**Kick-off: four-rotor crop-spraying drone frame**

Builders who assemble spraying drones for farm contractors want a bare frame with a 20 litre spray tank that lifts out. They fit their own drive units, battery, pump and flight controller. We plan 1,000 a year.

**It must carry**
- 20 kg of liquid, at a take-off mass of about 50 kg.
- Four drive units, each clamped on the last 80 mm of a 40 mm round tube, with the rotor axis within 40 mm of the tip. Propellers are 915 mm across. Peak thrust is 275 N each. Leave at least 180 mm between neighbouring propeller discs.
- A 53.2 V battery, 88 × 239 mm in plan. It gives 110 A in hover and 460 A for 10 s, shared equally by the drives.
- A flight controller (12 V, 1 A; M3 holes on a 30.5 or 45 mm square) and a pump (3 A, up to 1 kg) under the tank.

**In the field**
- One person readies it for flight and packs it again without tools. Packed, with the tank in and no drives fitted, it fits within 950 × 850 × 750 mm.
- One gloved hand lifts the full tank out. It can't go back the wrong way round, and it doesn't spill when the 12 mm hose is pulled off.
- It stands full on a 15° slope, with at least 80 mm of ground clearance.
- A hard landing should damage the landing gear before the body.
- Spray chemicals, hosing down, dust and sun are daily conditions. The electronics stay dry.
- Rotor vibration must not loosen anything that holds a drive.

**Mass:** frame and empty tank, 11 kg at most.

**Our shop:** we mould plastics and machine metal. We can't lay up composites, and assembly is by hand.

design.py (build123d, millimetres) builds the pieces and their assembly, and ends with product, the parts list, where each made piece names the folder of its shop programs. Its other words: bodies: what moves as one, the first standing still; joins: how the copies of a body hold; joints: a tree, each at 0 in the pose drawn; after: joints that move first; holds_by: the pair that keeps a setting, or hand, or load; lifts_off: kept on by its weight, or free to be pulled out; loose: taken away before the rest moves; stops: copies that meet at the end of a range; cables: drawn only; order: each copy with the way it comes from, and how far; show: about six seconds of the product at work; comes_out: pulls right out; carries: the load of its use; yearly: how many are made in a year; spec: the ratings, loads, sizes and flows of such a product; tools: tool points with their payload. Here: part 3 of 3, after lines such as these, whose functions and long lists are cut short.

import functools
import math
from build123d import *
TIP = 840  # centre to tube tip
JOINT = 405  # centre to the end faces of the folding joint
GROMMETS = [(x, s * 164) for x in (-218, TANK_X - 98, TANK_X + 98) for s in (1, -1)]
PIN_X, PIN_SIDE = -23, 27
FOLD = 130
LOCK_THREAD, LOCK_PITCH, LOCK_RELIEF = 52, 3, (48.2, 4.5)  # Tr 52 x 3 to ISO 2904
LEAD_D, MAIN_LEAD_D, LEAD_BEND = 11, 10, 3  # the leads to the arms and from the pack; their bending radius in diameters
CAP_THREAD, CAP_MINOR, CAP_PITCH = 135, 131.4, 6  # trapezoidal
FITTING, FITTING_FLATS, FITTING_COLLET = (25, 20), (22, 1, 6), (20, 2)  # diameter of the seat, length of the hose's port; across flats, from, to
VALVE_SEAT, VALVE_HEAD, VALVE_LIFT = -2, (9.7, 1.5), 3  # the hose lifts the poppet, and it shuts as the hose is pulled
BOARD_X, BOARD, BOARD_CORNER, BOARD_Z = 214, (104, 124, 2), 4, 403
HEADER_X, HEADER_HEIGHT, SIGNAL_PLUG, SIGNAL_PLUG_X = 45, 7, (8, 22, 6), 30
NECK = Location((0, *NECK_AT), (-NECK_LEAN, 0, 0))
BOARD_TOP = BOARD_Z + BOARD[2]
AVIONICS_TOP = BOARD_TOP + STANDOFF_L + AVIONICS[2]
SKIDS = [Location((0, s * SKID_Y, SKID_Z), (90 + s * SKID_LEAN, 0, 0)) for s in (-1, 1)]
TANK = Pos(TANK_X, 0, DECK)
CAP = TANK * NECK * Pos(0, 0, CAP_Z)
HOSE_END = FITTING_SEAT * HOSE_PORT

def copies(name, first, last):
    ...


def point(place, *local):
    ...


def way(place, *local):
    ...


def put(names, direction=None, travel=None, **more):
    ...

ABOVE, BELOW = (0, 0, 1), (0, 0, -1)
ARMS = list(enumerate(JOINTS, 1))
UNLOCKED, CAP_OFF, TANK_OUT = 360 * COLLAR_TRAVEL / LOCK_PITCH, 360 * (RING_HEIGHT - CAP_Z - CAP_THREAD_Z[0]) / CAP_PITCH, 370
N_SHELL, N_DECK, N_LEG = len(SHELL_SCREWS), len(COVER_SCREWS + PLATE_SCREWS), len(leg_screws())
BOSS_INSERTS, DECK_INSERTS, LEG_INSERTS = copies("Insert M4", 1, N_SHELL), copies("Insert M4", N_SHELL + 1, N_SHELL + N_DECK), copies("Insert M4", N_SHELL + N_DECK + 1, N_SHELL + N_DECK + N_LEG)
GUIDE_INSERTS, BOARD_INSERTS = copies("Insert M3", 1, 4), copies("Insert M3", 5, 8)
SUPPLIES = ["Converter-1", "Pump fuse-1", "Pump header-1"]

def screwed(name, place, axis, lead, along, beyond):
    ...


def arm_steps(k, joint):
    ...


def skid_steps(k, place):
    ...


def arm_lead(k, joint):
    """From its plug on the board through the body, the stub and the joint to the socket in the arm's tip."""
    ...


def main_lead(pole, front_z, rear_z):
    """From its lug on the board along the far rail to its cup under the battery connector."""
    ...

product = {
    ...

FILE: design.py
    "joins": [
        ["Upper shell-1", "Lower shell-1", "glue"],
        # The inserts are melted in and hold by their knurls
        *[[name, "Upper shell-1", "press"] for name in BOSS_INSERTS + DECK_INSERTS + GUIDE_INSERTS],
        *[[name, "Lower shell-1", "press"] for name in LEG_INSERTS + BOARD_INSERTS],
        *[[name, "Upper shell-1", "snap"] for name in copies("Deck grommet", 1, len(GROMMETS))],
        # The antenna nuts are bonded under the deck, where no spanner reaches later; each base is only bedded in sealant
        *[[f"{name}-{k}", "Upper shell-1", "glue"] for name in ("Antenna base", "Antenna nut") for k in (1, 2)],
        *[[name, "Cover-1", "snap"] for name in ["Cover grommet-1", *copies("Cover plug", 1, 5)]],
        *[join for k, _ in ARMS for join in (
            [f"Stub tube-{k}", "Lower shell-1", "glue"], [f"Stub tube-{k}", "Upper shell-1", "glue"],
            # The slit closes the inner half only at its mouth, so the whole anodised seat is bonded with toughened epoxy (25 MPa in shear, 10 at 80 C)
            # Every clamp screw takes 1 N m; the inner half is pinned and its screws are drawn up while the glue is wet
            [f"Inner hinge half-{k}", f"Stub tube-{k}", "glue"], [f"Inner hinge half-{k}", f"Stub tube-{k}", "clamp"],
            [f"Stub ferrule-{k}", "Lower shell-1", "glue"], [f"Stub ferrule-{k}", "Upper shell-1", "glue"], [f"Cable bung-{k}", f"Stub tube-{k}", "press"],
            [f"Arm tube-{k}", f"Outer hinge half-{k}", "clamp"], [f"Clamp band-{k}", f"Outer hinge half-{k}", "clamp"],
            [f"Spring pin-{2 * k - 1}", f"Inner hinge half-{k}", "press"], [f"Spring pin-{2 * k}", f"Outer hinge half-{k}", "press"],
            [f"Arm plug-{k}", f"Arm socket-{k}", "press"],  # plugged in by hand and held by its sprung contacts
            [f"Arm socket-{k}", "Power board-1", "solder"], [f"Motor socket-{k}", f"Arm tube-{k}", "rests"])],
        *[join for k in (1, 2) for join in ([f"Rear foot sleeve-{k}", f"Skid-{k}", "press"], [f"Front foot sleeve-{k}", f"Skid-{k}", "press"])],
        *[join for k in (1, 2) for join in ([f"Bus bar-{k}", "Power board-1", "solder"], *([pin, f"Bus bar-{k}", "press"] for pin in copies("Bar pin", 2 * k - 1, 2 * k)))],
        *[[name, "Power board-1", "solder"] for name in SUPPLIES],
        *[[name, "Tank-1", "weld"] for name in ("Neck ring-1", "Outlet boss-1", "Pump lug-1")],
        ["Controller plug-1", "Avionics plate-1", "rests"], ["Strainer-1", "Neck ring-1", "rests"], ["Cap gasket-1", "Tank cap-1", "snap"], ["Vent valve-1", "Tank cap-1", "snap"],
    ],
    "joints": [
        # The collar is a union nut: it holds the open arm by drawing the end faces together. The folded arm is held by its wave washer
        *[{"name": f"fold {k}", "type": "hinge", "on": "frame", "moves": f"arm {k}", "at": point(j, PIN_X, -PIN_SIDE, 0), "axis": [0, 0, -1], "range": [0, FOLD],
           "after": {f"lock {k}": UNLOCKED}, "holds_by": [f"Lock collar-{k}", f"Inner hinge half-{k}"]} for k, j in ARMS],
        *[{"name": f"lock {k}", "type": "screw", "on": f"arm {k}", "moves": f"collar {k}", "at": point(j, 0, 0, 0), "axis": way(j, 1, 0, 0), "pitch": LOCK_PITCH, "range": [0, UNLOCKED],
           "comes_out": True, "holds_by": [f"Collar O-ring-{k}", f"Lock collar-{k}"]} for k, j in ARMS],
        {"name": "tank lift", "type": "slide", "on": "frame", "moves": "tank", "at": point(TANK, 0, 0, 0), "axis": [0, 0, 1], "range": [0, TANK_OUT], "comes_out": True, "lifts_off": True, "loose": True},
        {"name": "cap", "type": "screw", "on": "tank", "moves": "cap", "at": point(CAP, 0, 0, 0), "axis": way(CAP, 0, 0, 1), "pitch": CAP_PITCH, "range": [0, CAP_OFF],
         "comes_out": True, "holds_by": ["Cap gasket-1", "Neck ring-1"]},
        {"name": "outlet valve", "type": "slide", "on": "tank", "moves": "poppet", "at": point(HOSE_END, 0, 0, 0), "axis": way(HOSE_END, 0, 0, -1), "range": [0, VALVE_LIFT]},
    ],
    "stops": [
        *[{"joint": f"fold {k}", "at": at, "between": [f"Outer hinge half-{k}", f"Inner hinge half-{k}"]} for k, _ in ARMS for at in (0, FOLD)],
        *[{"joint": f"lock {k}", "at": at, "between": [f"Lock collar-{k}", f"{other}-{k}"]} for k, _ in ARMS for at, other in ((0, "Outer hinge half"), (UNLOCKED, "Clamp band"))],
        {"joint": "tank lift", "at": 0, "between": ["Tank-1", "Upper shell-1"]},
        *[{"joint": "outlet valve", "at": at, "between": ["Outlet poppet-1", "Hose fitting-1"]} for at in (0, VALVE_LIFT)],
    ],
    # Rails. Pack, 14 cells, 53.2 V (60.9 V when full), 110 A in hover and 460 A for 10 s at full thrust: battery connector, two silicone leads of 25 mm2, bus bars, power board.
    # Each drive unit, 53.2 V, 28 A in hover and 115 A for 10 s at 275 N, with its throttle signal: arm socket, sleeved silicone lead (10 AWG pair and one core), motor socket.
    # No fuse lies in the drives' supply, where it would stop a rotor in the air: each drive unit limits its own current.
    # Pump, 53.2 V 3 A: fused outlet on the board. Flight controller, 12 V 1 A: the board's converter, with the four throttles and the pack's voltage: header, eight-core lead, controller plug.
    # Drive units, pump, controller and pack (with its own protection board) are the builder's. Pulling the battery connector cuts everything.
    "cables": [
        {"d": MAIN_LEAD_D, "finish": "red rubber", "through": main_lead(0, 417, 409.5)},
        {"d": MAIN_LEAD_D, "finish": "black rubber", "through": main_lead(1, 400, 399)},
        *[{"d": LEAD_D, "finish": "black rubber", "through": arm_lead(k, j)} for k, j in ARMS],
        {"d": 4, "finish": "grey plastic", "through": [["frame", [BOARD_X + HEADER_X, 0, BOARD_TOP + HEADER_HEIGHT], [0, 0, 1]], ["frame", [BOARD_X + SIGNAL_PLUG_X + 12, 0, AVIONICS_TOP - 9], [0, 0, 1]],
                                                       ["frame", [BOARD_X + SIGNAL_PLUG_X, 0, AVIONICS_TOP + SIGNAL_PLUG[2] / 2], [-1, 0, 0]]]},
    ],
    "order": [
        put("Lower shell-1"), put(LEG_INSERTS, BELOW, 15), put(BOARD_INSERTS, ABOVE, 40), put(copies("Stub tube", 1, 4), ABOVE, 40),
        {"group": "board", "steps": [
            put("Power board-1"), put(copies("Arm socket", 1, 4) + copies("Bus bar", 1, 2) + SUPPLIES, ABOVE, 15), put(copies("Bar pin", 1, 4), ABOVE, 15),
            put(copies("Arm plug", 1, 2), (0, 1, 0), 15), put(copies("Arm plug", 3, 4), (0, -1, 0), 15)]},
        put("@board", ABOVE, 60), put(copies("Standoff", 1, 4), ABOVE, 60),
        {"group": "deck", "steps": [
            put("Upper shell-1"), put(BOSS_INSERTS, BELOW, 15), put(DECK_INSERTS + GUIDE_INSERTS, ABOVE, 15), put(copies("Deck grommet", 1, len(GROMMETS)), ABOVE, 15),
            put(copies("Antenna base", 1, 2), ABOVE, 20), put(copies("Antenna nut", 1, 2), BELOW, 35), put(copies("Antenna cap", 1, 2), ABOVE, 30),
            put("Connector gasket-1", ABOVE, 15), put("Battery connector-1", ABOVE, 25), put("Connector plate-1", ABOVE, 20), put(copies("Plate screw", 1, 3), ABOVE, 20)]},
        # All six leads are laid in the open lower shell before the deck is bonded on
        put("@deck", ABOVE, 50), put(copies("Shell washer", 1, N_SHELL), BELOW, 45), put(copies("Shell screw", 1, N_SHELL), BELOW, 45),
        put(copies("Cable lug", 1, 2), path=[[0, 0, 14], [12, 0, 0], [0, 0, 36]]),
        put(copies("Terminal washer", 1, 2), ABOVE, 50), put(copies("Spring washer", 1, 2), ABOVE, 50), put(copies("Lug screw", 1, 2), ABOVE, 50),
        put("Avionics plate-1", ABOVE, 20), put(copies("Standoff screw", 1, 4), ABOVE, 20), put("Controller plug-1", ABOVE, 20),
        *[step for k, j in ARMS for step in arm_steps(k, j)],
        *[step for k, place in enumerate(SKIDS, 1) for step in skid_steps(k, place)],
        put("Cover gasket-1", ABOVE, 20),
        {"group": "cover", "steps": [put("Cover-1"), put(["Cover grommet-1", *copies("Cover plug", 1, 5)], ABOVE, 15)]},
        put("@cover", ABOVE, 30), put(copies("Cover screw", 1, 4), ABOVE, 130),
        {"group": "cap", "steps": [put("Tank cap-1"), put(["Cap gasket-1", "Vent valve-1"], way(CAP, 0, 0, -1), 35)]},
        {"group": "tank", "steps": [
            put("Tank-1"), put("Neck ring-1", way(CAP, 0, 0, 1), 30), put(["Outlet boss-1", "Pump lug-1"], BELOW, 15), put("Outlet filter-1", BELOW, 70), put("Outlet O-ring-1", BELOW, 10),
            put(["Hose fitting-1", "Outlet poppet-1"], BELOW, 30), put("Strainer-1", way(CAP, 0, 0, 1), 80), screwed("@cap", CAP, (0, 0, 1), CAP_PITCH, 18, 20)]},
        put("@tank", ABOVE, 480),
    ],
    "show": [
        {"move": {f"lock {k}": UNLOCKED for k, _ in ARMS}, "seconds": 1},
        {"move": {f"fold {k}": FOLD for k, _ in ARMS}, "seconds": 1.5},
        {"move": {"tank lift": TANK_OUT}, "seconds": 1},
        {"move": {"cap": CAP_OFF}, "seconds": 0.6},
        {"move": {"cap": 0}, "seconds": 0.6},
        {"move": {"tank lift": 0}, "seconds": 1},
        {"move": {f"fold {k}": 0 for k, _ in ARMS}, "seconds": 1.5},
        {"move": {f"lock {k}": 0 for k, _ in ARMS}, "seconds": 1},
    ],
    "tools": [{"on": "Tank-1", "at": point(TANK, 0, 0, -100), "payload_kg": 20}],
    "carries": [{"on": ["Tank-1"], "newtons": 200}],
    "spec": {
        "grams": 8700,
        "volts": 53.2,
        "loads": [{"on": f"Arm tube-{k}", "newtons": 275, "way": [0, 0, 1], "at": point(j, TIP - JOINT - 20, 0, 0)} for k, j in ARMS[:1]],  # peak thrust on one of the four like arms: 120 N m at the joint
        "flows": [{"of": "water", "bar": 0.05, "in": point(TANK * NECK, 0, 0, 10), "out": point(HOSE_END, 0, 0, FITTING[1]), "open": {"outlet valve": VALVE_LIFT}, "shut": {"outlet valve": 0}, "bore": 1.2}],
    },
}
